**Background**

Installers ending building data cables in a 19-inch rack need a fixed panel between the cabling and the patch cords. We need a 48-port unshielded Cat5e patch panel, 2U high. Cables are terminated at the rear with a 110 punch-down tool. RJ45 cords plug in at the front. We make moulded connectors and stamped rack hardware. Our moulds open straight, without side slides, and final assembly is by hand.

**Goals**

- 48 separate four-pair ports, wired T568B, with changeable, protected port labels.
- Cat5e at 100 MHz: crosstalk loss of at least 43 dB near end and 35.1 dB far end.
- A faulty port must not scrap the panel: no more than eight ports may be replaced together.
- Support for the cables at the rear, removable without tools while the units above and below stay fitted.
- A mid-priced product in a market that watches price, at 20,000 panels a year.

**Constraints**

- Rack: EIA-310, 2U, 482.6 x 88.1 mm front, M6 screws on 465.1 x 76.2 mm. Everything behind the ears passes a 450 mm opening.
- Depth: at most 75 mm behind the rack's mounting face, cable support included.
- Mass: at most 1.5 kg.
- Ports: IEC 60603-7, 750 matings, 1.5 A a contact.
- Wire: solid copper 0.40 to 0.64 mm, insulation 0.85 to 1.05 mm.
- The punch-down tool needs 10 mm clear around each terminal's axis, behind the terminals, with the cable support fitted.
- Loads: 150 N punch-down on any terminal, with the panel in the rack; 50 N pull on a latched cord; 20 N to push a plug in; 20 N of cable on each support, even at its middle.
- Indoors, -10 to +60 °C.

## Design

**What the brief asks of the structure**

Three loads matter. A punch-down pushes 150 N forward, away from the rack, so the panel bends between screws 465 mm apart: 150 x 465 / 4 = 17,400 N·mm. A cord pulls 50 N forward on one jack. Cables hang 20 N on a support that must stay out of the tool's way.

**1. Terminals set the port pitch**

Eight terminals at 3.81 mm take 30.5 mm. The body can be little wider than 436 mm, so 24 ports in a row get at most 18.2 mm each, and a straight row of eight terminals cannot sit behind its own port. I let two ports share one block width, with one block above them and one below. Blocks at 30.8 mm give ports at 15.4 mm.

**2. Eight modules of six ports**

- One 24-port board per row has the fewest pieces, but breaks the eight-port limit.
- Forty-eight separate jacks would fit at 18.2 mm with their terminals in two rows of four, but need 48 holders and 48 fixings.
- Eight-port modules would also fit. Their screws would stand about 30 mm further apart, and a repair would disturb two more ports.

Six ports take three blocks above and three below. Four modules at 109 mm make the 436 mm body, and the same module serves all eight places. Two 2.2 x 9.5 screws hold each one.

**3. A windowed plate, stiffened where the blow lands**

Jacks 15.1 mm wide at 15.4 mm pitch leave no room for steel between them, so each module has one window. Slim bosses, 4.7 mm across, keep 6.4 mm of steel between neighbouring windows.

The plate is 1.52 mm HC300LA steel with its long edges folded back to 14 mm overall. The inner terminal rows lie only 7.9 mm from the panel's middle line, about 36 mm from the nearest edge, so the flanges do little for them. A 2 mm plate would add about 0.15 kg and still be flat there. A 434 x 14 x 1.21 mm strip on edge adds 0.06 kg and fits the 5.25 mm gap between the covers.

Taken as three bare strips sharing the load evenly, flanges and stiffener have a modulus of (2 x 1.52 + 1.21) x 14² / 6 = 139 mm³, or 125 MPa. The webs between windows see more: I estimate up to 205 MPa, and soft DC01 can yield at 140. So plate and stiffener are HC300LA, with a guaranteed yield of at least 280 MPa. It costs more and springs back further when folded.

**4. Forces go to steel, not to solder**

- *Punch-down:* ribs on the jack housings run under both block rows, between the terminals' tails, and stand on the plate's back. Block and board press on them.
- *Cord pull:* lugs above and below each housing overlap the steel by about 0.75 mm. 50 / (2 x 15.1 x 0.75) = 2.2 MPa.
- *Plug push:* housing, board, rear cover, screws and bezel pass it to the plate.
- *Wire tug:* the cover's roof overlaps each block's foot by 0.5 mm on both sides.

**5. Jack springs and crosstalk**

Each port has eight phosphor bronze springs, 0.46 mm thick. A 0.7 mm wide bow takes the bending; a 0.45 mm leg runs in the plug's slot. Bend radii are at least twice the thickness. An insert grips the tails, and its comb holds the tips up by 0.2 mm, so they start loaded. I estimate 1.0 to 1.9 N a contact, to be tested.

Odd pins rise 2.54 mm soon after the bow, which reverses the coupling between pairs. The board's copper must do the rest of the compensation. Its tracks aren't in the model yet, and will need trimming on first samples.

**6. Terminals for one tool and a range of wires**

The contact is a flat fork of 0.76 mm phosphor bronze. Its slit is sheared without a gap, so even 0.40 mm copper spreads the arms by its full size. Block teeth are 4.2 mm wide, leaving ledges of about 0.65 mm on which the tool trims the wire. Lips narrow each wire slot to 0.7 mm and grip the 0.85 mm insulation too.

**7. A cable bar between the terminal rows**

Tie points at the covers' ends alone would stand up to 97 mm apart and leave the cables between them hanging on their terminals. A fixed bar would block repairs. So each row gets a folded steel bar whose forks drop into loops on the two outer covers, where a sprung tongue latches each end.

Unloaded, the shelf stands 10.3 mm below the upper terminals' axes and, lips included, 13.3 mm above the lower ones. With 20 N at its middle it sags by about 2 mm, and the forks' 0.4 mm of play in the loops drops its rear edge by another 1 mm, which leaves 10.3 mm there too. Midway between the rows, it would leave only 8.8 mm. The forks straddle its level, which keeps it from behind the blocks. At mid-span, 20 x 440 / 4 = 2,200 N·mm on the 14.5 mm³ of plain lips would give 150 MPa, and the softest DC01 can yield at 140. So the lips are folded in by 4 mm underneath, which makes about 28 mm³ and 79 MPa.

Lifting 10.2 mm frees the tines. The bar's top then stands 21.2 mm above its row's middle, 1.4 mm short of a full-height neighbour. Forks and arms 1 mm taller would leave 0.4 mm, less than the 0.5 mm that the panel can shift up in its rack slots.

**8. Labels**

A card lies in the bezel's recess under a 1 mm clear pane. The pane bows to release its end hooks; an 8 mm notch admits a fingernail.

**Making it at 20,000 a year**

- *Faceplate (HC300LA), cable bars (DC01):* progressive dies, folded, powder coated. Window corners are rounded to 0.4 mm, and the flange ends have reliefs 2.5 mm wide and 3.1 mm deep.
- *Stiffener (HC300LA):* blanked, laser welded with 13 stitches, coated with the plate.
- *Bezel, rear cover (ABS V0):* moulded, walls mostly 1.3 to 1.6 mm. Openings under the hooks and loops replace slides.
- *Label cover (PC):* moulded, parting at the hooks' catch faces.
- *Jack housing, spring insert (PBT-GF30 V0):* 960,000 of each, moulded. Thin comb fins are only 1 mm long, so that they fill.
- *Terminal block (PC V0):* moulded; pockets from below meet wire slots from above.
- *Springs and forks:* progressive dies; gold on the springs, tin on the forks.
- *Board (FR4, 1.6 mm):* drilled, plated, etched and routed.
- *Label card and wiring label:* cut on steel-rule dies.
- *Bought:* 16 tapping screws.

**Order of assembly**

1. Press eight springs into each insert and snap it into a housing. Press eight forks into each block.
2. Set six blocks on the board's back and wave solder them on its bare front.
3. Set six jacks on the front, solder them by a nozzle between the block rows, and test.
4. Weld the stiffener to the plate and coat both.
5. Lay the bezels on the plate, bosses through the windows. Put the boards in from behind.
6. Fit the rear covers and drive the screws. Stick on the wiring labels.
7. Lay in the cards and snap in their covers. Test all 48 wire maps.
8. Latch on the cable bars.

**Check against the brief**

| Target | Verdict |
|---|---|
| 48 ports, 2U, rack fit | Met: 482.6 x 88.1 mm; widest behind the ears 440 mm, against an opening of 450 |
| Depth 75 mm | Met: 65.9 mm behind the mounting face |
| Mass 1.5 kg | Met: 1.39 kg with bars |
| At most eight ports replaced together | Met: six; that row's cable bar comes off first |
| Changeable, protected labels | Met: loose card under a 1 mm pane that unhooks by hand |
| T568B, separate ports | To be tested, once the board's tracks are drawn: wire map on every panel |
| 10 mm for the tool | To be tested under load: 11.2 mm at the bar's arms, 11.8 - 1.5 = 10.3 mm above its shelf and, with 20 N at its middle, 11.8 + 1.5 - 2 - 1 = 10.3 mm below |
| Support off without tools | Met: the 10.2 mm lift leaves 1.4 mm to a full-height neighbour, and 1.4 - 0.5 = 0.9 mm with the panel high in its rack slots |
| 20 N of cable | Met in the shelf: 2,200 N·mm on about 28 mm³ gives 79 MPa, against a yield of 140 in the softest DC01. Not shown for the forks and the covers' ABS loops: their stress with the load near one end, and the loops' creep at 60 °C, must be worked out before release |
| 150 N punch-down | To be tested: I estimate 0.7 mm of give and up to 205 MPa in the webs, against at least 280 in HC300LA, a margin of 280 / 205 = 1.37 |
| 50 N cord pull, 20 N plug push | To be tested |
| Wire 0.40 to 0.64 mm, insulation 0.85 to 1.05 mm | To be tested: estimated grip 11 to 19 N |
| Crosstalk 43 and 35.1 dB | To be tested: estimates of 44 and 36 dB are uncertain by 3 dB, so either could miss: the tracks must be laid out, then trimmed until both pass |
| IEC 60603-7, 1.5 A, 750 matings, -10 to +60 °C | To be tested |
| Mid price | Not costed: pieces, tools and hand assembly have to be priced at 20,000 a year |

Two limits I accept. The thickest wire sets a fork slightly, so thinner wire should not follow it in the same terminal. Even with its lips folded in, a cable bar's shelf in the softest DC01 could yield at about 36 N at its middle: it dresses cables and is no handle.

design.py (build123d, millimetres) builds the pieces and their assembly, and ends with product, the parts list, where each made piece names the folder of its shop programs. Its other words: bodies: what moves as one, the first standing still; joins: how the copies of a body hold; joints: a tree, each at 0 in the pose drawn; after: joints that move first; holds_by: the pair that keeps a setting, or hand, or load; lifts_off: kept on by its weight, or free to be pulled out; flexible: thin and springy; stops: copies that meet at the end of a range; order: each copy with the way it comes from, and how far; show: about six seconds of the product at work; stands: false if it is held, hung or bolted down; mounted: what a wall, door or bench holds; limbs: a latch, tab or flap that bends as part of its piece; carries: the load of its use; yearly: how many are made in a year; spec: the ratings, loads, sizes and flows of such a product; tools: tool points with their payload.

FILE: design.py
"""48-port Cat5e patch panel, 19 inch, 2U.

Pieces are drawn as seen from behind the rack: X to the right, Y up, Z rearward.
"""
from math import radians, tan

from build123d import *


# Faceplate: EIA-310, rack 19 2U
UNIT = 44.45
PANEL_W, PANEL_H, PANEL_R = 482.6, 2 * UNIT - 0.8, 2.5
RACK_HOLES, EAR_SLOT = (465.1, 76.2), (10.5, 7)
PLATE_T = 1.52
FLANGE_H, FLANGE_R, BEND_R = 14, 1.5, 0.8
RELIEF_W, RELIEF_DEPTH = 2.5, 3.1
PLATE_PLAY, PUNCH_R = 0.25, 0.8  # round what passes through the plate
STIFFENER_L, STIFFENER_H, STIFFENER_T = 434, 14, 1.21  # on edge between the rows; carries the inner rows' punch-down

# Eight modules of six ports; Y = 0 is the middle of a rack unit, Z = 0 the plate's face
COLUMNS, ROWS, PORTS = 4, 2, 6
MODULE_PITCH, PORT_PITCH = 109, 15.4
BODY_W, MODULE_W = COLUMNS * MODULE_PITCH, MODULE_PITCH - 0.2
WALL, DRAFT, PLAY, CORNER_R = 1.6, 0.5, 0.1, 1.2

# Bezel and label
BEZEL_H, BEZEL_T, BEZEL_Y, BEZEL_R = 32.5, 3, 2.2, 0.8
BEZEL_RIM, ROOT_R = 1.3, 0.4
LABEL_W, LABEL_H, LABEL_PLAY = 92.1, 10.3, 0.2
NOTCH_W, NOTCH_REACH = 8, 0.9  # a fingernail reaches this far behind the pane's upper edge
PANE_T, PANE_RIM, CARD_T, CARD_R = 1, 1.1, 0.3, 0.5
LABEL_DEPTH = PANE_T + CARD_T + PLAY
CARD = (LABEL_W - 2 * (PANE_RIM + LABEL_PLAY), LABEL_H - 2 * (PANE_RIM + LABEL_PLAY))
HOOK_W, HOOK_L, BARB, BARB_LAND = 4, 2.7, 0.6, 0.3
HOOK_CATCH = LABEL_DEPTH + 1.5 * PLAY
SCREW_D, SCREW_L, SCREW_HOLE = 2.2, 9.5, 2.5
SCREW_X, BOSS_D, PILOT_D = 48.7, 4.7, 1.75  # slim bosses leave 6.4 of steel between two windows

# Jack: IEC 60603-7 (RJ45), latch down; Z = 0 is its face
JACK_W, JACK_H, JACK_Y, JACK_L, JACK_SET_BACK = PORT_PITCH - 0.3, 16.3, -1.75, 16, 0.2
PORT_W, PORT_H, PORT_ROOF, MOUTH_CHAMFER = 11.95, 6.85, 2.85, 0.25
PORT_FLOOR = PORT_ROOF - PORT_H
LATCH_SLOTS = [(6.3, 2), (4.06, 4.2)]  # width, depth under the floor
CATCH, PLUG_STOP, STOP_H, PORT_DEPTH = 2.4, 8.6, 1.3, 10.9  # depths inside the port; STOP_H is the stops' height above its floor
PINS, PIN_PITCH = 8, 1.02
ARCH_W, ARCH_H, LINTEL = 8.4, 0.75, 1.1
LABEL_Y = JACK_Y + (JACK_H + LABEL_H) / 2 + 2 * PLAY
JACK_Z = JACK_SET_BACK - BEZEL_T
NOSE_L, LUG = PLATE_T - JACK_Z, 1  # the lugs bear on the plate's back
RIB_T, RIB_SPAN, RIB_PITCH = 1.2, 31, 7.6  # ribs under both block rows, between the forks' tails, take the blow to the plate
HUMP_W, HUMP_TOP, HUMP_ROOF, HUMP_FRONT = 12, 10, 8.5, 5.8  # houses the jogged springs
HOLLOW_W, HOLLOW_FLOOR, LEDGE_T = 12.6, -8.7, 1.1
CHANNEL_W, CHAMBER_W, CHAMBER_ROOF, BREAK_IN = 6.8, 8.8, 5.75, 0.3
PEG_D, PEG_L, PEG_X, PEG_Y = 1.8, 1.5, 6.1, 2

# Jack springs and their insert
# A plug's blades, 5.89 to 6.15 high, lift the legs 0.4 to 0.75 at 1.0 to 1.9 N and 490 MPa at most
SPRING_T, SPRING_W, BOW_W, SPRING_Y = 0.46, 0.45, 0.7, 5.2
SPRING_R = 2 * SPRING_T
BOW_R = SPRING_R + SPRING_T / 2
BOW_Z, NECK_Z, KNEE_Z, LEG_SLOPE, LEG_DROP, TIP_Z = 2.7, 4.6, 5.1, 28, 1.55, 12.6
KNEE_Y = SPRING_Y - 2 * BOW_R
CROWN_Y, CROWN_Z = KNEE_Y - LEG_DROP, KNEE_Z + LEG_DROP / tan(radians(LEG_SLOPE))  # the leg runs level from here to its tip
JOG, JOG_Z, JOG_ANGLE, JOG_R = 2.54, 7.4, 55, 3 * SPRING_T  # odd pins rise early, which reverses the coupling between pairs
JOG_RUN = JOG / tan(radians(JOG_ANGLE))
TAIL_L, LEAD_IN = 2.6, 0.45
PRELOAD = 0.2  # the springs are drawn free; the comb's floor holds their tips up by this
COMB_Y = CROWN_Y - SPRING_T / 2 + PRELOAD
COMB_L, COMB_H, COMB_FLOOR = 1.6, 2.1, 1  # the tips rise 1.4 at most, so they stay between the fins
FIN_T, FIN_L = 0.44, 1  # fins this thin fill only when short
INSERT_W, INSERT_H, INSERT_L, INSERT_Y, INSERT_Z = 9.8, 17.6, 2.9, 0.1, 13
LATCH_T, LATCH_L, LATCH_SLIT = 0.8, 7, 0.7  # the insert's two arms
LATCH_W, LATCH_Y, LATCH_Z, LATCH_BARB = 2, -1.4, 1.5, 0.35  # and the hooks at their ends
TIGHT, BITE = 0.03, 0.1  # the tails are tight in their holes; the contacts' barbs cut this far into the plastic on each side

# Board
BOARD_W, BOARD_H, BOARD_T, BOARD_R = 105.2, 35.6, 1.6, 1
BOARD_Z = JACK_Z + JACK_L
SPRING_HOLE, FORK_HOLE, PEG_HOLE = 0.85, 1.3, 2

# 110-type punch-down block and its fork contacts; Z = 0 is the board's back
BLOCK_Z, BLOCK_Y, BLOCK_PITCH, WIRE_PITCH = BOARD_Z + BOARD_T, 14.3, 2 * PORT_PITCH, 3.81
BLOCK_L, BLOCK_W, BLOCK_H = 30.6, 5.6, 13.6
TOOTH_Z, LOW_TOOTH_Z, TOOTH_TIP, LOW_TOOTH_TIP, RIDGE_W = 11.4, 12.2, 0.8, 1.6, 3.6
TOOTH_W = 4.2  # a 110 tool straddles the teeth and trims the wire on the ledge beside them
WIRE_SLOT, WIRE_MOUTH, WIRE_FLOOR = 1, 1.1, 8
PINCH_W, PINCH_Z, PINCH_L = 0.7, 10, 0.8  # lips at both ends of each slot wedge and grip the insulation
FOOT_W, FOOT_H = 7, 3
POCKET_W, POCKET_T, POCKET_END, POCKET_H = 3, 1.4, 1, 10.6
FORK_T, FORK_W, FORK_TIP_W, FORK_H, FORK_TAIL = 0.76, 2.9, 1.7, 10.4, 0.8
SLIT_W, SLIT_FROM, SLIT_TO, FUNNEL_W = 0.02, 7.4, 9.4, 1.2  # sheared; pinches copper of 0.4 to 0.64 with 11 to 19 N
EYE_W, EYE_Z = 0.62, 1.7
BARB_Z, BARB_L = 1, 0.8

# Rear cover; Z = 0 is the rim of its skirt
COVER_H, COVER_WALL, COVER_CHAMFER = 39.2, 1.4, 1.6
COVER_Z = BLOCK_Z + FOOT_H + WALL
COVER_DEPTH = COVER_Z - PLATE_T
WELL_W, WELL_WALL = 4.8, 1.3
LOOP_X, LOOP_Y, LOOP_T, LOOP_H = 48.4, 4, 3, 4.2
LOOP_GAP, LOOP_LEGS = (3.4, 1.6), (2.4, 2.6)  # the opening; inner and outer leg
TONGUE_X, TONGUE_Y, TONGUE_W, TONGUE_L, TONGUE_T, TONGUE_SLIT = 49.1, 8.2, 4, 9.6, 1.1, 1  # latches the cable bar down
PAWL_W, PAWL_H, PAWL_L = 1.7, 1.1, 5  # at the tongue's free end; it strains the tongue by 2 %
PAWL_X = TONGUE_X - TONGUE_W / 2
PAWL_PLAY = 0.6  # over the fork's ledge, for the bar's coat and the pawl's swing
WIRING_LABEL = (68, 18)

# X runs along it, Y toward the panel, Z up from the middle of its modules
BAR_L, BAR_W, BAR_T, BAR_LIP, BAR_REACH = 440, 20, 1.21, 5, 38
ARM_ROOT, ARM_HEEL, LIP_L, LIP_FOLD = 15, 4, 420, 4
ARM_FOOT, ARM_TOP = -13, 11  # the forks straddle the shelf's level, which keeps it from behind the blocks
TIE_HOLE, TIE_PAIR, TIE_PITCH, TIE_ROWS, TIE_PAIRS = 4, 9, 33.5, 7, 12
SHELF_RISE = 1.5  # above midway between the terminal rows, as cables sag the shelf
BAR_BEND, SHELF_Z = BEND_R + BAR_T, BAR_LIP / 2 - BAR_T + SHELF_RISE
BAR_PLAY, BAR_LIFT, TINE_L = 0.35, 10.2, 10  # lifted out of the loops, it is still within its own rack unit
END_MODULE_X = (BODY_W - MODULE_PITCH) / 2

ABOVE = (Align.CENTER, Align.MIN)
BELOW = (Align.CENTER, Align.MAX)
STANDING = (Align.CENTER, Align.CENTER, Align.MIN)


def spread(count, pitch):
    return [(i - (count - 1) / 2) * pitch for i in range(count)]


def lean(length):
    return length * tan(radians(DRAFT))


MODULES = [(-x, -y) for y in spread(ROWS, UNIT) for x in spread(COLUMNS, MODULE_PITCH)]
PORT_XS = spread(PORTS, -PORT_PITCH)
PIN_XS = spread(PINS, -PIN_PITCH)  # pin 1 first; odd pins have the jogged spring
TAILS = [(x, SPRING_Y + pin % 2 * JOG) for pin, x in enumerate(PIN_XS, 1)]
WIRE_XS = spread(PINS, -WIRE_PITCH)
BLOCKS = [(x, y) for x in spread(PORTS // 2, -BLOCK_PITCH) for y in (BLOCK_Y, -BLOCK_Y)]
SCREWS = [(-SCREW_X, 0), (SCREW_X, 0)]
TIE_HOLES = [(x - side * TIE_PITCH / 4 + dx, side * TIE_ROWS / 2) for side in (-1, 1)
             for x in spread(TIE_PAIRS, TIE_PITCH) for dx in spread(2, TIE_PAIR)]


def plate_window():
    """Passes six jacks and the bezel's two bosses."""
    with BuildSketch() as window:
        with Locations((0, JACK_Y)):
            Rectangle(PORTS * PORT_PITCH + 2 * PLATE_PLAY, JACK_H + 2 * PLATE_PLAY)
        fillet(window.vertices(), PUNCH_R / 2)
        SlotCenterToCenter(2 * SCREW_X, BOSS_D + 2 * PLATE_PLAY)
    return window.sketch


def make_faceplate():
    with BuildPart() as plate:
        with BuildSketch(Plane.YZ) as channel:
            Rectangle(PANEL_H, FLANGE_H, align=ABOVE)
            with Locations((0, PLATE_T)):
                Rectangle(PANEL_H - 2 * PLATE_T, FLANGE_H, align=ABOVE, mode=Mode.SUBTRACT)
            fillet(channel.vertices().group_by(Axis.Y)[1], BEND_R)
            fillet(channel.vertices().group_by(Axis.Y)[0], BEND_R + PLATE_T)
        extrude(amount=BODY_W / 2, both=True)
        fillet(plate.edges().filter_by(Axis.Y).group_by(Axis.Z)[-1], FLANGE_R)
        with BuildSketch() as ears:
            RectangleRounded(PANEL_W, PANEL_H, PANEL_R)
            Rectangle(BODY_W, PANEL_H, mode=Mode.SUBTRACT)
            with GridLocations(BODY_W + RELIEF_W, PANEL_H, 2, 2):
                SlotOverall(2 * RELIEF_DEPTH, RELIEF_W, rotation=90, mode=Mode.SUBTRACT)
            with GridLocations(*RACK_HOLES, 2, 2):
                SlotOverall(*EAR_SLOT, mode=Mode.SUBTRACT)
        extrude(amount=PLATE_T)
        with BuildSketch(), Locations(*MODULES):
            add(plate_window())
        extrude(amount=PLATE_T, mode=Mode.SUBTRACT)
    return plate.part


def make_stiffener():
    with BuildPart() as strip:
        with BuildSketch() as outline:
            Rectangle(STIFFENER_L, STIFFENER_H, align=ABOVE)
            fillet(outline.vertices().group_by(Axis.Y)[-1], FLANGE_R)
        extrude(amount=STIFFENER_T / 2, both=True)
    return strip.part


def make_bezel():
    opening = (PORTS * PORT_PITCH + PLAY, JACK_H + 2 * PLAY)
    recess = (LABEL_W + 2 * LABEL_PLAY, LABEL_H + 2 * PLAY)
    skin = Plane.XY.offset(WALL - BEZEL_T)
    with BuildPart() as bezel:
        with BuildSketch(), Locations((0, BEZEL_Y)):
            RectangleRounded(MODULE_W, BEZEL_H, CORNER_R)
        extrude(amount=-BEZEL_T)
        fillet(bezel.edges().group_by(Axis.Z)[0], BEZEL_R)
        with BuildSketch():  # hollow behind, up to the label's floor
            with Locations((0, BEZEL_Y)):
                RectangleRounded(MODULE_W - 2 * BEZEL_RIM, BEZEL_H - 2 * BEZEL_RIM, ROOT_R)
            with Locations((0, JACK_Y + JACK_H / 2)):
                Rectangle(recess[0] + 2 * WALL, BEZEL_H, align=ABOVE, mode=Mode.SUBTRACT)
            with Locations(*SCREWS):  # ribs pass the screws' pull to the plate
                Rectangle(BEZEL_RIM, 2 * BOSS_D, mode=Mode.SUBTRACT)
        extrude(amount=WALL - BEZEL_T, mode=Mode.SUBTRACT)
        with BuildSketch(skin), Locations(*SCREWS):
            Circle(BOSS_D / 2)
        extrude(amount=BOARD_Z + BEZEL_T - WALL, taper=DRAFT)
        with BuildSketch(Plane.XY.offset(BOARD_Z)), Locations(*SCREWS):
            Circle(PILOT_D / 2)
        extrude(amount=-BOARD_Z - BEZEL_T + 0.7 * WALL, taper=DRAFT, mode=Mode.SUBTRACT)
        with BuildSketch(), Locations((0, JACK_Y)):
            Rectangle(*opening)
        extrude(amount=-BEZEL_T, mode=Mode.SUBTRACT)
        with Locations((0, LABEL_Y, -BEZEL_T)):
            Box(*recess, LABEL_DEPTH, align=STANDING, mode=Mode.SUBTRACT)
        with BuildSketch(), Locations((0, LABEL_Y)), GridLocations(LABEL_W, 0, 2, 1):  # room for the hooks
            Rectangle(2 * (WALL + LABEL_PLAY + PLAY), HOOK_W + 2 * LABEL_PLAY)
        extrude(amount=LABEL_DEPTH - BEZEL_T, mode=Mode.SUBTRACT)
        with BuildSketch(), Locations((0, LABEL_Y + LABEL_H / 2 - NOTCH_REACH)):
            Rectangle(NOTCH_W, LABEL_H, align=ABOVE)
        extrude(amount=-BEZEL_T, mode=Mode.SUBTRACT)
    return bezel.part


def make_label_card():
    with BuildPart() as card:
        with BuildSketch():
            RectangleRounded(*CARD, CARD_R)
        extrude(amount=CARD_T)
    return card.part


def make_label_cover():
    """A clear pane; pulled at its middle, it bows and lets its two hooks out."""
    end, tip = LABEL_W / 2, LABEL_W / 2 + LABEL_PLAY + BARB
    with BuildPart() as pane:
        Box(LABEL_W, LABEL_H, LABEL_DEPTH, align=STANDING)
        with Locations((0, 0, PANE_T)):
            Box(LABEL_W - 2 * PANE_RIM, LABEL_H - 2 * PANE_RIM, LABEL_DEPTH, align=STANDING, mode=Mode.SUBTRACT)
        with BuildSketch(Plane.XZ):
            Polygon((end - PANE_RIM, PANE_T), (end, PANE_T), (end, HOOK_CATCH), (tip, HOOK_CATCH),
                    (tip, HOOK_CATCH + BARB_LAND), (end, HOOK_L), (end - PANE_RIM, HOOK_L), align=None)
            mirror(about=Plane.YZ)
        extrude(amount=HOOK_W / 2, both=True)
    return pane.part


def plug_room():
    with BuildPart() as room:
        with BuildSketch(), Locations((0, PORT_ROOF - PORT_H / 2)):
            Rectangle(PORT_W + lean(PORT_DEPTH), PORT_H + lean(PORT_DEPTH))
        extrude(amount=PORT_DEPTH, taper=DRAFT)
        with BuildSketch(Plane.XY.offset(PLUG_STOP)), Locations((0, PORT_FLOOR)):  # two stops; the plug's nose passes between them
            Rectangle(JACK_W, 2 * STOP_H)
            Rectangle(CHANNEL_W + 2 * PLAY, 2 * STOP_H, mode=Mode.SUBTRACT)
        extrude(amount=PORT_DEPTH, mode=Mode.SUBTRACT)
        with BuildSketch(), Locations((0, PORT_FLOOR)):
            for width, depth in LATCH_SLOTS:
                Rectangle(width, depth, align=BELOW)
        extrude(amount=CATCH)
        with BuildSketch(), Locations((0, PORT_ROOF)):
            Rectangle(ARCH_W, ARCH_H, align=ABOVE)
        extrude(amount=LINTEL)
        with BuildSketch(Plane.XY.offset(PORT_DEPTH)), Locations((0, LATCH_Y)), GridLocations(INSERT_W + LATCH_SLIT, 0, 2, 1):
            Rectangle(LATCH_SLIT, LATCH_W + 4 * PLAY)  # windows for the insert's hooks
        extrude(amount=INSERT_Z + LATCH_Z + PLAY - PORT_DEPTH)
    return room.part


def jack_hollow():
    # All that opens to the jack's rear
    rooms = [(HOLLOW_W, HOLLOW_FLOOR, PORT_FLOOR - LEDGE_T, CATCH),  # behind the catches
             (CHANNEL_W, HOLLOW_FLOOR + LEDGE_T, PORT_FLOOR + BREAK_IN, CATCH),  # for the plug's latch
             (CHAMBER_W, PORT_ROOF - BREAK_IN, CHAMBER_ROOF, LINTEL),  # for the springs
             (CHAMBER_W + PLAY, PORT_ROOF + BREAK_IN, HUMP_ROOF, HUMP_FRONT)]  # and their jogs
    with BuildPart() as hollow:
        for width, bottom, top, front in rooms:
            with BuildSketch(Plane.XY.offset(JACK_L)), Locations((0, bottom)):
                Rectangle(width, top - bottom, align=ABOVE)
            extrude(amount=front - JACK_L, taper=DRAFT)
        with Locations((0, INSERT_Y - PLAY, INSERT_Z)):  # the springs hold the insert up against its pocket's roof
            Box(INSERT_W + 2 * PLAY, INSERT_H + 2 * PLAY, JACK_L - INSERT_Z, align=STANDING)
        with BuildSketch(Plane.XY.offset(PORT_DEPTH)), Locations((0, COMB_Y - COMB_FLOOR - PLAY)):  # for the insert's comb
            Rectangle(CHAMBER_W + PLAY, COMB_FLOOR + COMB_H + 2 * PLAY, align=ABOVE)
        extrude(amount=JACK_L - PORT_DEPTH)
    return hollow.part


def make_jack_housing():
    shoulder = Plane.XY.offset(NOSE_L)
    with BuildPart() as jack:
        with BuildSketch(shoulder), Locations((0, JACK_Y)):
            Rectangle(JACK_W, JACK_H)
        extrude(amount=-NOSE_L, taper=DRAFT)
        with BuildSketch(shoulder), Locations((0, JACK_Y)):
            Rectangle(JACK_W, JACK_H + 2 * LUG)
        extrude(amount=JACK_L - NOSE_L, taper=DRAFT)
        with BuildSketch(shoulder):
            Rectangle(HUMP_W, HUMP_TOP, align=ABOVE)
        extrude(amount=JACK_L - NOSE_L, taper=DRAFT)
        with BuildSketch(shoulder), GridLocations(RIB_PITCH, 0, 2, 1):
            Rectangle(RIB_T, RIB_SPAN)
        extrude(amount=JACK_L - NOSE_L, taper=DRAFT)
        add(plug_room(), mode=Mode.SUBTRACT)
        chamfer(jack.faces().sort_by(Axis.Z)[0].inner_wires()[0].edges(), MOUTH_CHAMFER)
        add(jack_hollow(), mode=Mode.SUBTRACT)
        with Locations((-PEG_X, PEG_Y, JACK_L), (PEG_X, PEG_Y, JACK_L)):
            Cylinder(PEG_D / 2, PEG_L, align=STANDING)
        chamfer(jack.edges().group_by(Axis.Z)[-1], MOUTH_CHAMFER)
    return jack.part


def make_spring_insert():
    """Latches into the jack's back, grips the springs' tails in two staggered rows, and guides their tips in a comb."""
    side, tip = INSERT_W / 2, INSERT_W / 2 + PLAY + LATCH_BARB
    hole, under = (SPRING_W - TIGHT, SPRING_T - TIGHT), COMB_Y - COMB_FLOOR
    with BuildPart() as insert:
        with BuildSketch():
            with Locations((0, INSERT_Y)):
                Rectangle(INSERT_W, INSERT_H)
            with Locations(*TAILS):
                Rectangle(*hole, mode=Mode.SUBTRACT)
            with Locations((0, LATCH_Y + LATCH_W / 2 + LATCH_SLIT)):  # slits free the arms
                with GridLocations(INSERT_W - 2 * LATCH_T - LATCH_SLIT, 0, 2, 1):
                    Rectangle(LATCH_SLIT, LATCH_L + LATCH_SLIT, align=BELOW, mode=Mode.SUBTRACT)
                with GridLocations(INSERT_W, 0, 2, 1):
                    Rectangle(2 * LATCH_T, LATCH_SLIT, align=BELOW, mode=Mode.SUBTRACT)
        extrude(amount=INSERT_L)
        with BuildSketch(), Locations(*TAILS):  # funnels
            Rectangle(hole[0] + LEAD_IN, hole[1] + LEAD_IN)
        extrude(amount=LEAD_IN, taper=30, mode=Mode.SUBTRACT)
        with BuildSketch(Plane.XZ.offset(-LATCH_Y)):
            Polygon((side, 0), (tip, LATCH_Z - BARB_LAND), (tip, LATCH_Z), (side, LATCH_Z), align=None)
            mirror(about=Plane.YZ)
        extrude(amount=LATCH_W / 2, both=True)
        with BuildSketch(Plane.YZ):  # the comb's floor, with a ramp for the tips
            Polygon((under, 0), (under, -COMB_L), (COMB_Y - LEAD_IN, -COMB_L), (COMB_Y, LEAD_IN - COMB_L), (COMB_Y, 0), align=None)
        extrude(amount=(PINS * PIN_PITCH + FIN_T) / 2, both=True)
        with BuildSketch(), Locations((0, under)), GridLocations(PIN_PITCH, 0, PINS + 1, 1):
            Rectangle(FIN_T, COMB_FLOOR + COMB_H, align=ABOVE)
        extrude(amount=-FIN_L)
    return insert.part


def tail_flank():
    """One side of a spring's tail, from its shoulder on the insert past the barb to its point."""
    side, barb, end = SPRING_W / 2, INSERT_Z + BARB_Z, JACK_L + TAIL_L
    return [(side, INSERT_Z), (side, barb), (side + BITE, barb), (side + BITE, barb + BARB_LAND), (side, barb + BARB_L),
            (side, end - LEAD_IN), (side / 2, end)]

def spring(jog):
    """A wide bow takes the bending; the narrow leg runs in the plug's slot. Paths are sketched as (Y, Z)."""
    y = SPRING_Y + jog
    with BuildPart() as strip:
        with BuildSketch(Plane.XZ.offset(-y)):
            Polygon(*tail_flank(), *[(-x, z) for x, z in reversed(tail_flank())], align=None)
        extrude(amount=SPRING_T / 2, both=True)
        with BuildLine(Plane.YZ) as bow:
            if jog:
                FilletPolyline((y, INSERT_Z), (y, JOG_Z + JOG_RUN / 2), (SPRING_Y, JOG_Z - JOG_RUN / 2), (SPRING_Y, BOW_Z),
                               radius=JOG_R + SPRING_T / 2)
            else:
                Line((y, INSERT_Z), (y, BOW_Z))
            ThreePointArc((SPRING_Y, BOW_Z), (SPRING_Y - BOW_R, BOW_Z - BOW_R), (KNEE_Y, BOW_Z))
            Line((KNEE_Y, BOW_Z), (KNEE_Y, NECK_Z))
        with BuildSketch(Plane.XY.offset(INSERT_Z)), Locations((0, y)):
            Rectangle(BOW_W, SPRING_T)
        sweep(path=bow.wire())
        with BuildLine(Plane.YZ) as leg:
            FilletPolyline((KNEE_Y, NECK_Z), (KNEE_Y, KNEE_Z), (CROWN_Y, CROWN_Z), (CROWN_Y, TIP_Z), radius=BOW_R)
        with BuildSketch(Plane.XY.offset(NECK_Z)), Locations((0, KNEE_Y)):
            Rectangle(SPRING_W, SPRING_T)
        sweep(path=leg.wire())
    return strip.part


def make_straight_spring():
    return spring(0)


def make_jogged_spring():
    return spring(JOG)


def make_board():
    with BuildPart() as board:
        with BuildSketch():
            RectangleRounded(BOARD_W, BOARD_H, BOARD_R)
            with Locations(*SCREWS):
                Circle(SCREW_HOLE / 2, mode=Mode.SUBTRACT)
            with Locations(*[(x, 0) for x in PORT_XS]):
                with Locations(*TAILS):
                    Circle(SPRING_HOLE / 2, mode=Mode.SUBTRACT)
                with Locations((-PEG_X, PEG_Y), (PEG_X, PEG_Y)):
                    Circle(PEG_HOLE / 2, mode=Mode.SUBTRACT)
            with Locations(*BLOCKS), GridLocations(WIRE_PITCH, 0, PINS, 1):
                Circle(FORK_HOLE / 2, mode=Mode.SUBTRACT)
        extrude(amount=BOARD_T)
    return board.part


def fork_pockets():
    # Lens-shaped, so that their narrow ends centre the forks
    with BuildPart() as pockets:
        with BuildSketch() as lens, GridLocations(WIRE_PITCH, 0, PINS, 1):
            Rectangle(POCKET_W, POCKET_T)
            chamfer(lens.vertices(), (POCKET_T - POCKET_END) / 2)
        extrude(amount=POCKET_H, taper=DRAFT)
    return pockets.part


def tooth_gaps(width):
    """What is cut away between the teeth, with wire slots of that width."""
    wire, slot, mouth = WIRE_PITCH / 2, width / 2, WIRE_MOUTH / 2
    half = [(TOOTH_TIP / 2, BLOCK_H), (wire - mouth, TOOTH_Z), (wire - slot, PINCH_Z), (wire - slot, WIRE_FLOOR),
            (wire + slot, WIRE_FLOOR), (wire + slot, PINCH_Z), (wire + mouth, TOOTH_Z),
            (WIRE_PITCH - LOW_TOOTH_TIP / 2, LOW_TOOTH_Z), (WIRE_PITCH + 1, LOW_TOOTH_Z), (WIRE_PITCH + 1, BLOCK_H)]
    with BuildSketch(Plane.XZ) as gaps, GridLocations(2 * WIRE_PITCH, 0, PINS // 2, 1):
        Polygon(*half, align=None)
        Polygon(*[(-x, z) for x, z in reversed(half)], align=None)
    return gaps.sketch


def make_idc_block():
    """Four pairs: a tall tooth splits each pair, a low one stands between pairs."""
    with BuildPart() as block:
        with BuildSketch(Plane.XY.offset(FOOT_H)):
            Rectangle(BLOCK_L, BLOCK_W)
        extrude(amount=WIRE_FLOOR - FOOT_H, taper=DRAFT)
        with BuildSketch(Plane.XY.offset(WIRE_FLOOR)):
            Rectangle(BLOCK_L - 2 * lean(WIRE_FLOOR - FOOT_H), TOOTH_W)
        extrude(amount=BLOCK_H - WIRE_FLOOR, taper=DRAFT)
        chamfer(block.edges().group_by(Axis.Z)[-1].filter_by(Axis.X), (TOOTH_W - RIDGE_W) / 2)
        Box(BLOCK_L, FOOT_W, FOOT_H, align=STANDING)
        extrude(tooth_gaps(PINCH_W), amount=BLOCK_W, both=True, mode=Mode.SUBTRACT)
        extrude(tooth_gaps(WIRE_SLOT), amount=TOOTH_W / 2 - PINCH_L, both=True, mode=Mode.SUBTRACT)
        add(fork_pockets(), mode=Mode.SUBTRACT)
    return block.part


def fork_flank():
    """One side of a fork from the tail's end up, with the barb that bites into the pocket."""
    barb = POCKET_W / 2 + BITE
    return [(FORK_TAIL / 3, -TAIL_L), (FORK_TAIL / 2, LEAD_IN - TAIL_L), (FORK_TAIL / 2, 0), (FORK_W / 2, 0),
            (FORK_W / 2, BARB_Z), (barb, BARB_Z), (barb, BARB_Z + BARB_LAND), (FORK_W / 2, BARB_Z + BARB_L),
            (FORK_W / 2, EYE_Z + EYE_W), (FORK_TIP_W / 2, FORK_H)]


def make_idc_contact():
    """A funnel leads the wire into the slit; the long eye under it lets the two arms spring."""
    half = [*fork_flank(), (FUNNEL_W / 2, FORK_H), (SLIT_W / 2, SLIT_TO), (SLIT_W / 2, SLIT_FROM - EYE_W)]
    with BuildPart() as fork:
        with BuildSketch():
            Polygon(*half, *[(-x, y) for x, y in reversed(half)], align=None)
            with Locations((0, (EYE_Z + SLIT_FROM) / 2)):
                SlotOverall(SLIT_FROM - EYE_Z, EYE_W, rotation=90, mode=Mode.SUBTRACT)
        extrude(amount=FORK_T / 2, both=True)
    return fork.part


def loop_openings():
    """Each runs on down through the cover's roof, so that the mould needs no slide."""
    with BuildPart() as openings:
        with Locations((0, 0, COVER_DEPTH - WALL)), GridLocations(2 * LOOP_X, 2 * LOOP_Y, 2, 2):
            Box(LOOP_GAP[0], LOOP_T, WALL + LOOP_GAP[1], align=STANDING)
    return openings.part


def cover_hollow():
    with BuildPart() as hollow:
        with BuildSketch():
            Rectangle(MODULE_W - 2 * COVER_WALL, COVER_H - 2 * COVER_WALL)
        extrude(amount=COVER_DEPTH - WALL, taper=DRAFT)
        fillet(hollow.edges().filter_by_position(Axis.Z, PLAY, COVER_DEPTH), ROOT_R)
        with Locations((0, 0, BLOCK_Z - PLATE_T)), Locations(*SCREWS):  # stirrups for the screws, tied to the end walls
            Box(WELL_W + 2 * WELL_WALL, 2 * LOOP_Y - LOOP_T, FOOT_H, align=STANDING, mode=Mode.SUBTRACT)
            Box(2 * WELL_W, WELL_WALL, FOOT_H, align=STANDING, mode=Mode.SUBTRACT)
        with BuildSketch(Plane.XY.offset(COVER_DEPTH - TONGUE_T)), Locations((-TONGUE_X, TONGUE_Y), (TONGUE_X, TONGUE_Y)):
            Rectangle(TONGUE_W, TONGUE_L, align=ABOVE)  # the tongues are thinner than the roof
        extrude(amount=-WALL)
    return hollow.part


def make_rear_cover():
    roof = Plane.XY.offset(COVER_DEPTH)
    with BuildPart() as cover:
        with BuildSketch():
            RectangleRounded(MODULE_W, COVER_H, CORNER_R)
        extrude(amount=COVER_DEPTH, taper=DRAFT)
        with BuildSketch(Plane.YZ), Locations((0, COVER_DEPTH)), GridLocations(COVER_H, 0, 2, 1):
            RegularPolygon(COVER_CHAMFER, 4)
        extrude(amount=MODULE_W, both=True, mode=Mode.SUBTRACT)
        add(cover_hollow(), mode=Mode.SUBTRACT)
        with BuildSketch(roof):
            with Locations((-TONGUE_X, TONGUE_Y + TONGUE_L), (TONGUE_X, TONGUE_Y + TONGUE_L)):
                Rectangle(TONGUE_W + 2 * TONGUE_SLIT, TONGUE_L + TONGUE_SLIT, align=BELOW)
                Rectangle(TONGUE_W, TONGUE_L, align=BELOW, mode=Mode.SUBTRACT)
            with GridLocations(0, 2 * BLOCK_Y, 1, 2):
                Rectangle(PORTS * PORT_PITCH + PLAY, BLOCK_W + 4 * PLAY)
        extrude(amount=-WALL, mode=Mode.SUBTRACT)
        with BuildSketch(roof), Locations(*SCREWS):
            Rectangle(WELL_W, 2 * LOOP_Y - LOOP_T)
        extrude(amount=-FOOT_H, mode=Mode.SUBTRACT)
        with Locations(roof), Locations(*SCREWS):
            Hole(SCREW_HOLE / 2)
        with BuildSketch(roof):  # loops for cable ties and for the bar's forks
            with GridLocations(2 * LOOP_X + LOOP_LEGS[1] - LOOP_LEGS[0], 2 * LOOP_Y, 2, 2):
                Rectangle(LOOP_GAP[0] + sum(LOOP_LEGS), LOOP_T)
        extrude(amount=LOOP_H, taper=DRAFT)
        add(loop_openings(), mode=Mode.SUBTRACT)
        for x in (PAWL_X, -PAWL_X - PAWL_W):
            with BuildSketch(Plane.YZ.offset(x)), Locations((TONGUE_Y, COVER_DEPTH)):
                Polygon((0, 0), (PAWL_L, 0), (PAWL_H, PAWL_H), (0, PAWL_H), align=None)
            extrude(amount=PAWL_W)
    return cover.part


def make_wiring_label():
    with BuildPart() as label:
        with BuildSketch():
            RectangleRounded(*WIRING_LABEL, CARD_R)
        extrude(amount=CARD_T)
    return label.part


def bent(plane, corner, legs):
    """Section of a right-angled bend in the bar's sheet: its outer corner and its two signed legs."""
    (u, v), (du, dv) = corner, legs
    su, sv = BAR_T * du / abs(du), BAR_T * dv / abs(dv)
    with BuildSketch(plane) as section:
        Polygon((u, v), (u + du, v), (u + du, v + sv), (u + su, v + sv), (u + su, v + dv), (u, v + dv), align=None)
        fillet(section.vertices().sort_by_distance((u + su, v + sv))[0], BEND_R)
        fillet(section.vertices().sort_by_distance((u, v))[0], BAR_BEND)
    return section.sketch


def bar_fork():
    """A fork's free outline as (x, z, corner radius), from the top round to the foot: ledge for the pawl, tine, slot."""
    leg = END_MODULE_X + LOOP_X + LOOP_GAP[0] / 2
    tine, inner, outer = leg - LOOP_GAP[0] + BAR_PLAY, leg - BAR_PLAY, leg + LOOP_LEGS[1] + BAR_PLAY
    ledge_end, ledge, seat = END_MODULE_X + PAWL_X + PAWL_W + BAR_PLAY, TONGUE_Y - PAWL_PLAY, LOOP_Y + LOOP_T / 2
    return [(ledge_end + BAR_BEND, ARM_TOP, PUNCH_R), (ledge_end, ledge, 0), (tine, ledge, 0), (tine, seat - TINE_L, PUNCH_R),
            (inner, seat - TINE_L, PUNCH_R), (inner, seat, 0), (outer, seat, 0), (outer, ARM_FOOT, PUNCH_R)]


def bar_arm():
    """An arm's lower and upper edge as (y, z), each from the shelf to the fork."""
    root, apex, base = ARM_ROOT / 2, BAR_REACH - 2 * BAR_BEND, SHELF_Z + BAR_BEND
    return ([(root, base), (root + BAR_BEND, base), (apex, ARM_FOOT)], [(-root, base), (-root, SHELF_Z + ARM_HEEL), (apex, ARM_TOP)])


def make_cable_bar():
    end, (lower, upper) = BAR_L / 2, bar_arm()
    with BuildPart() as bar:
        extrude(bent(Plane.XZ, (end, SHELF_Z), (-end, ARM_HEEL)), amount=ARM_ROOT / 2, both=True)
        for side in (-1, 1):  # lips turn down, away from the cables, then in under the shelf, clear of the tie holes
            for z, width, height in ((SHELF_Z + BAR_T, BAR_W / 2, -BAR_LIP / 2), (SHELF_Z + BAR_T - BAR_LIP, LIP_FOLD, BAR_LIP / 2)):
                extrude(bent(Plane.YZ, (side * BAR_W / 2, z), (-side * width, height)), amount=LIP_L / 2, dir=(1, 0, 0))
        with BuildSketch(Plane.YZ.offset(end)):
            Polygon(*lower, *reversed(upper), align=None)
        extrude(amount=-BAR_T)
        extrude(bent(Plane.XY.offset(ARM_FOOT), (end, BAR_REACH), (-2 * BAR_T, -2 * BAR_BEND)), amount=ARM_TOP - ARM_FOOT, dir=(0, 0, 1))
        with BuildSketch(Plane.XZ.offset(-BAR_REACH)) as fork:
            Polygon(*[(x, z) for x, z, r in bar_fork()], (end - BAR_BEND, ARM_FOOT), (end - BAR_BEND, ARM_TOP), align=None)
            fillet([fork.vertices().sort_by_distance((x, z))[0] for x, z, r in bar_fork() if r], PUNCH_R)
        extrude(amount=BAR_T)
        mirror(about=Plane.YZ)
        with BuildSketch(Plane.XY.offset(SHELF_Z)), Locations(*TIE_HOLES):
            RectangleRounded(TIE_HOLE, TIE_HOLE, PUNCH_R)
        extrude(amount=BAR_T, mode=Mode.SUBTRACT)
    return bar.part


def make_screw():
    """Pan head; it cuts its thread in the bezel's boss."""
    with BuildPart() as screw:
        with BuildSketch(Plane.XZ):
            Polygon((0, -SCREW_L), (0.2, -SCREW_L), (SCREW_D / 2, 1.8 - SCREW_L), (SCREW_D / 2, 0),
                    (2.1, 0), (2.1, 1.1), (1.4, 1.8), (0, 1.8), align=None)
        revolve(axis=Axis.Z)
        with BuildSketch(Plane.XY.offset(1.8)):
            Rectangle(2.2, 0.5)
            Rectangle(0.5, 2.2)
        extrude(amount=-1.1, mode=Mode.SUBTRACT)
    return screw.part


if __name__ == "__main__":
    panel = Location(Plane((0, 0, PANEL_H / 2), x_dir=(-1, 0, 0), z_dir=(0, 1, 0)))
    modules = [panel * Pos(x, y) for x, y in MODULES]
    jacks = [m * Pos(x, 0, JACK_Z) for m in modules for x in PORT_XS]
    blocks = [m * Pos(x, y, BLOCK_Z) for m in modules for x, y in BLOCKS]
    bars = [panel * Pos(0, y, COVER_Z + BAR_REACH) * Rot(-90, 0, 0) for y in spread(ROWS, UNIT)]
    bezel, card, pane = make_bezel(), make_label_card(), make_label_cover()
    housing, insert, straight, jogged = make_jack_housing(), make_spring_insert(), make_straight_spring(), make_jogged_spring()
    board, block, fork = make_board(), make_idc_block(), make_idc_contact()
    cover, label, screw, bar = make_rear_cover(), make_wiring_label(), make_screw(), make_cable_bar()
    assembly = Compound(children=[
        panel * make_faceplate(),  # Faceplate-1
        panel * Pos(0, 0, PLATE_T) * Rot(90, 0, 0) * make_stiffener(),  # Stiffener-1
        *[m * bezel for m in modules],  # Bezel
        *[m * Pos(0, LABEL_Y, LABEL_DEPTH - BEZEL_T - CARD_T) * card for m in modules],  # Label card
        *[m * Pos(0, LABEL_Y, -BEZEL_T) * pane for m in modules],  # Label cover
        *[j * housing for j in jacks],  # Jack housing
        *[j * Pos(0, 0, INSERT_Z) * insert for j in jacks],  # Spring insert
        *[j * Pos(x, 0) * straight for j in jacks for x in PIN_XS[1::2]],  # Straight contact spring
        *[j * Pos(x, 0) * jogged for j in jacks for x in PIN_XS[0::2]],  # Jogged contact spring
        *[m * Pos(0, 0, BOARD_Z) * board for m in modules],  # Board
        *[b * block for b in blocks],  # IDC block
        *[b * Pos(x, 0) * Rot(90, 0, 0) * fork for b in blocks for x in WIRE_XS],  # IDC contact
        *[m * Pos(0, 0, PLATE_T) * cover for m in modules],  # Rear cover
        *[m * Pos(0, 0, COVER_Z) * label for m in modules],  # Wiring label
        *[m * Pos(x, y, BLOCK_Z + WALL) * screw for m in modules for x, y in SCREWS],  # Screw
        *[b * bar for b in bars],  # Cable bar
    ])

N_MODULES = len(MODULES)
FRONT, REAR, TOP = [0, -1, 0], [0, 1, 0], [0, 0, 1]


def share(piece, owner, each):
    """The copies of a piece that belong to the owner of that number."""
    return [f"{piece}-{(owner - 1) * each + i + 1}" for i in range(each)]


def every(piece, count=N_MODULES):
    return share(piece, 1, count)


def latch(bar, module):
    """The tongue at the outer end of that module's cover; pressed in, it lets the bar rise."""
    x, y = MODULES[module - 1]
    side, root = x / abs(x), TONGUE_Y + TONGUE_L
    left, right = (side * TONGUE_X + dx for dx in spread(2, TONGUE_W + TONGUE_SLIT))
    return {"name": f"{bar} {'left' if side > 0 else 'right'} latch", "of": f"Rear cover-{module}",
            "box": [[left, TONGUE_Y - TONGUE_SLIT / 2, COVER_DEPTH - WALL], [right, root, COVER_DEPTH + 2 * PAWL_H]],
            "at": [-x - side * TONGUE_X, COVER_Z - TONGUE_T / 2, PANEL_H / 2 + y + root], "axis": [-1, 0, 0], "range": [0, PRESSED]}


GUIDED = TINE_L - PUNCH_R  # the lift at which the tines' rounded tips reach the upper loops' top
PRESSED = 7.5  # degrees by which a tongue swings until its pawl is under the cover's roof
LATCHES = {bar: [latch(bar, row * COLUMNS + m) for m in (1, COLUMNS)] for row, bar in enumerate(("upper bar", "lower bar"))}


def latches(bar, angle):
    return {limb["name"]: angle for limb in LATCHES[bar]}


joins, order = [["Stiffener-1", "Faceplate-1", "weld"]], []  # 13 laser stitches, 14 long, before the powder coat
for m in range(1, N_MODULES + 1):
    ports = range((m - 1) * PORTS + 1, m * PORTS + 1)
    for p in ports:
        springs = share("Straight contact spring", p, PINS // 2) + share("Jogged contact spring", p, PINS // 2)
        forks = share("IDC contact", p, PINS)
        joins += [[s, f"Spring insert-{p}", "press"] for s in springs] + [[f, f"IDC block-{p}", "press"] for f in forks]
        joins += [[f"Spring insert-{p}", f"Jack housing-{p}", "snap"]] + [[c, f"Board-{m}", "solder"] for c in springs + forks]
        order += [{"group": f"jack {p}", "steps": [{"put": [f"Spring insert-{p}"]}, {"put": springs, "from": FRONT, "travel": 8},
                                                   {"put": [f"Jack housing-{p}"], "from": FRONT, "travel": 20}]},
                  {"group": f"block {p}", "steps": [{"put": [f"IDC block-{p}"]}, {"put": forks, "from": FRONT, "travel": 12}]}]
    joins += [[f"Label cover-{m}", f"Bezel-{m}", "snap"], [f"Wiring label-{m}", f"Rear cover-{m}", "glue"]]
    # The blocks are wave soldered on the board's bare front; then the jacks, by a nozzle between the block rows
    order += [{"group": f"board {m}", "steps": [{"put": [f"Board-{m}"]},
                                                *[{"put": [f"@block {p}"], "from": REAR, "travel": 8} for p in ports],
                                                *[{"put": [f"@jack {p}"], "from": FRONT, "travel": 8} for p in ports]]}]
order += [{"put": ["Faceplate-1"]}, {"put": ["Stiffener-1"], "from": REAR, "travel": 20},
          *[{"put": [b], "from": FRONT, "travel": 20} for b in every("Bezel")],
          *[{"put": [f"@board {m}"], "from": REAR, "travel": 25} for m in range(1, N_MODULES + 1)],
          *[{"put": [c], "from": REAR, "travel": 30} for c in every("Rear cover")],
          {"put": every("Screw", 2 * N_MODULES), "from": REAR, "travel": 25},
          {"put": every("Wiring label"), "from": REAR, "travel": 15},
          {"put": every("Label card"), "from": FRONT, "travel": 10},
          {"put": every("Label cover"), "from": FRONT, "travel": 10},
          *[{"put": [b], "path": [[0, 0, BAR_LIFT], [0, 20, 0]]} for b in every("Cable bar", ROWS)]]

product = {
    "name": "48-port Cat5e patch panel, 19 inch 2U",
    "yearly": 20000,
    "pieces": {
        "Faceplate": {"folder": "faceplate", "material": "steel HC300LA", "finish": "black paint"},  # powder coat
        "Stiffener": {"folder": "stiffener", "material": "steel HC300LA", "finish": "black paint"},  # powder coat
        "Bezel": {"folder": "bezel", "material": "ABS V0", "finish": "black plastic"},
        "Label card": {"folder": "label_card", "material": "card", "finish": "white card"},
        "Label cover": {"folder": "label_cover", "material": "PC", "finish": "clear", "flexible": True},
        "Jack housing": {"folder": "jack_housing", "material": "PBT-GF30 V0", "finish": "black plastic"},
        "Spring insert": {"folder": "spring_insert", "material": "PBT-GF30 V0", "finish": "black plastic"},
        "Straight contact spring": {"folder": "straight_spring", "material": "phosphor bronze", "finish": "gold", "flexible": True},
        "Jogged contact spring": {"folder": "jogged_spring", "material": "phosphor bronze", "finish": "gold", "flexible": True},
        "Board": {"folder": "board", "material": "FR4", "finish": "green plastic"},  # solder mask
        "IDC block": {"folder": "idc_block", "material": "PC V0", "finish": "#ece6d8 plastic"},
        "IDC contact": {"folder": "idc_contact", "material": "phosphor bronze", "finish": "tin"},
        "Rear cover": {"folder": "rear_cover", "material": "ABS V0", "finish": "black plastic"},
        "Wiring label": {"folder": "wiring_label", "material": "card", "finish": "white card"},
        "Screw": {"bought": f"TAPPING {SCREW_D}x{SCREW_L}"},
        "Cable bar": {"folder": "cable_bar", "material": "steel DC01", "finish": "black paint"},  # powder coat
    },
    "bodies": {"panel": ["Faceplate-1"], "lower bar": ["Cable bar-1"], "upper bar": ["Cable bar-2"]},
    "joins": joins,
    # With both latches pressed in, a bar slides up in its loops; at BAR_LIFT it is free of them and is drawn off rearward
    "joints": [{"name": bar, "type": "slide", "on": "panel", "moves": bar, "at": [0, COVER_Z, PANEL_H / 2 + y], "axis": TOP,
                "range": [0, GUIDED], "after": latches(bar, PRESSED), "lifts_off": True, "holds_by": "hand"}
               for bar, y in zip(LATCHES, spread(ROWS, -UNIT))],
    "limbs": [limb for pair in LATCHES.values() for limb in pair],
    "stops": [{"joint": "upper bar", "at": 0, "between": ["Cable bar-2", "Rear cover-1"]},
              {"joint": "lower bar", "at": 0, "between": ["Cable bar-1", f"Rear cover-{N_MODULES}"]}],
    "order": order,
    "show": [{"move": move, "seconds": 0.8} for bar in LATCHES
             for move in (latches(bar, PRESSED), {bar: GUIDED}, {bar: 0}, latches(bar, 0))],
    "stands": False,
    "mounted": ["Faceplate-1"],  # by four rack screws through its ears, which are not drawn
    "carries": [{"on": ["Cable bar-1"], "newtons": 20}, {"on": ["Cable bar-2"], "newtons": 20}],

    "spec": {
        "size": [PANEL_W, None, PANEL_H],
        "grams": 1390,
        "mates": [["Faceplate-1", "rack 19 2U"], ["Jack housing-1", "RJ45 jack"]],
        # No hot swap: the rack screws come out first, and all cables are punched down anew
        "swap": {"pull": FRONT, "grip": "Faceplate-1", "tools": True},
        "amps": {"Straight contact spring-1": 1.5, "Jogged contact spring-1": 1.5, "IDC contact-1": 1.5},
        # A punch-down at the tool's high setting, on an inner row
        "loads": [{"on": "IDC block-12", "newtons": 150, "way": FRONT},
                  {"on": "Jack housing-12", "newtons": 50, "way": FRONT}],  # a pull on a latched cord
    },
}
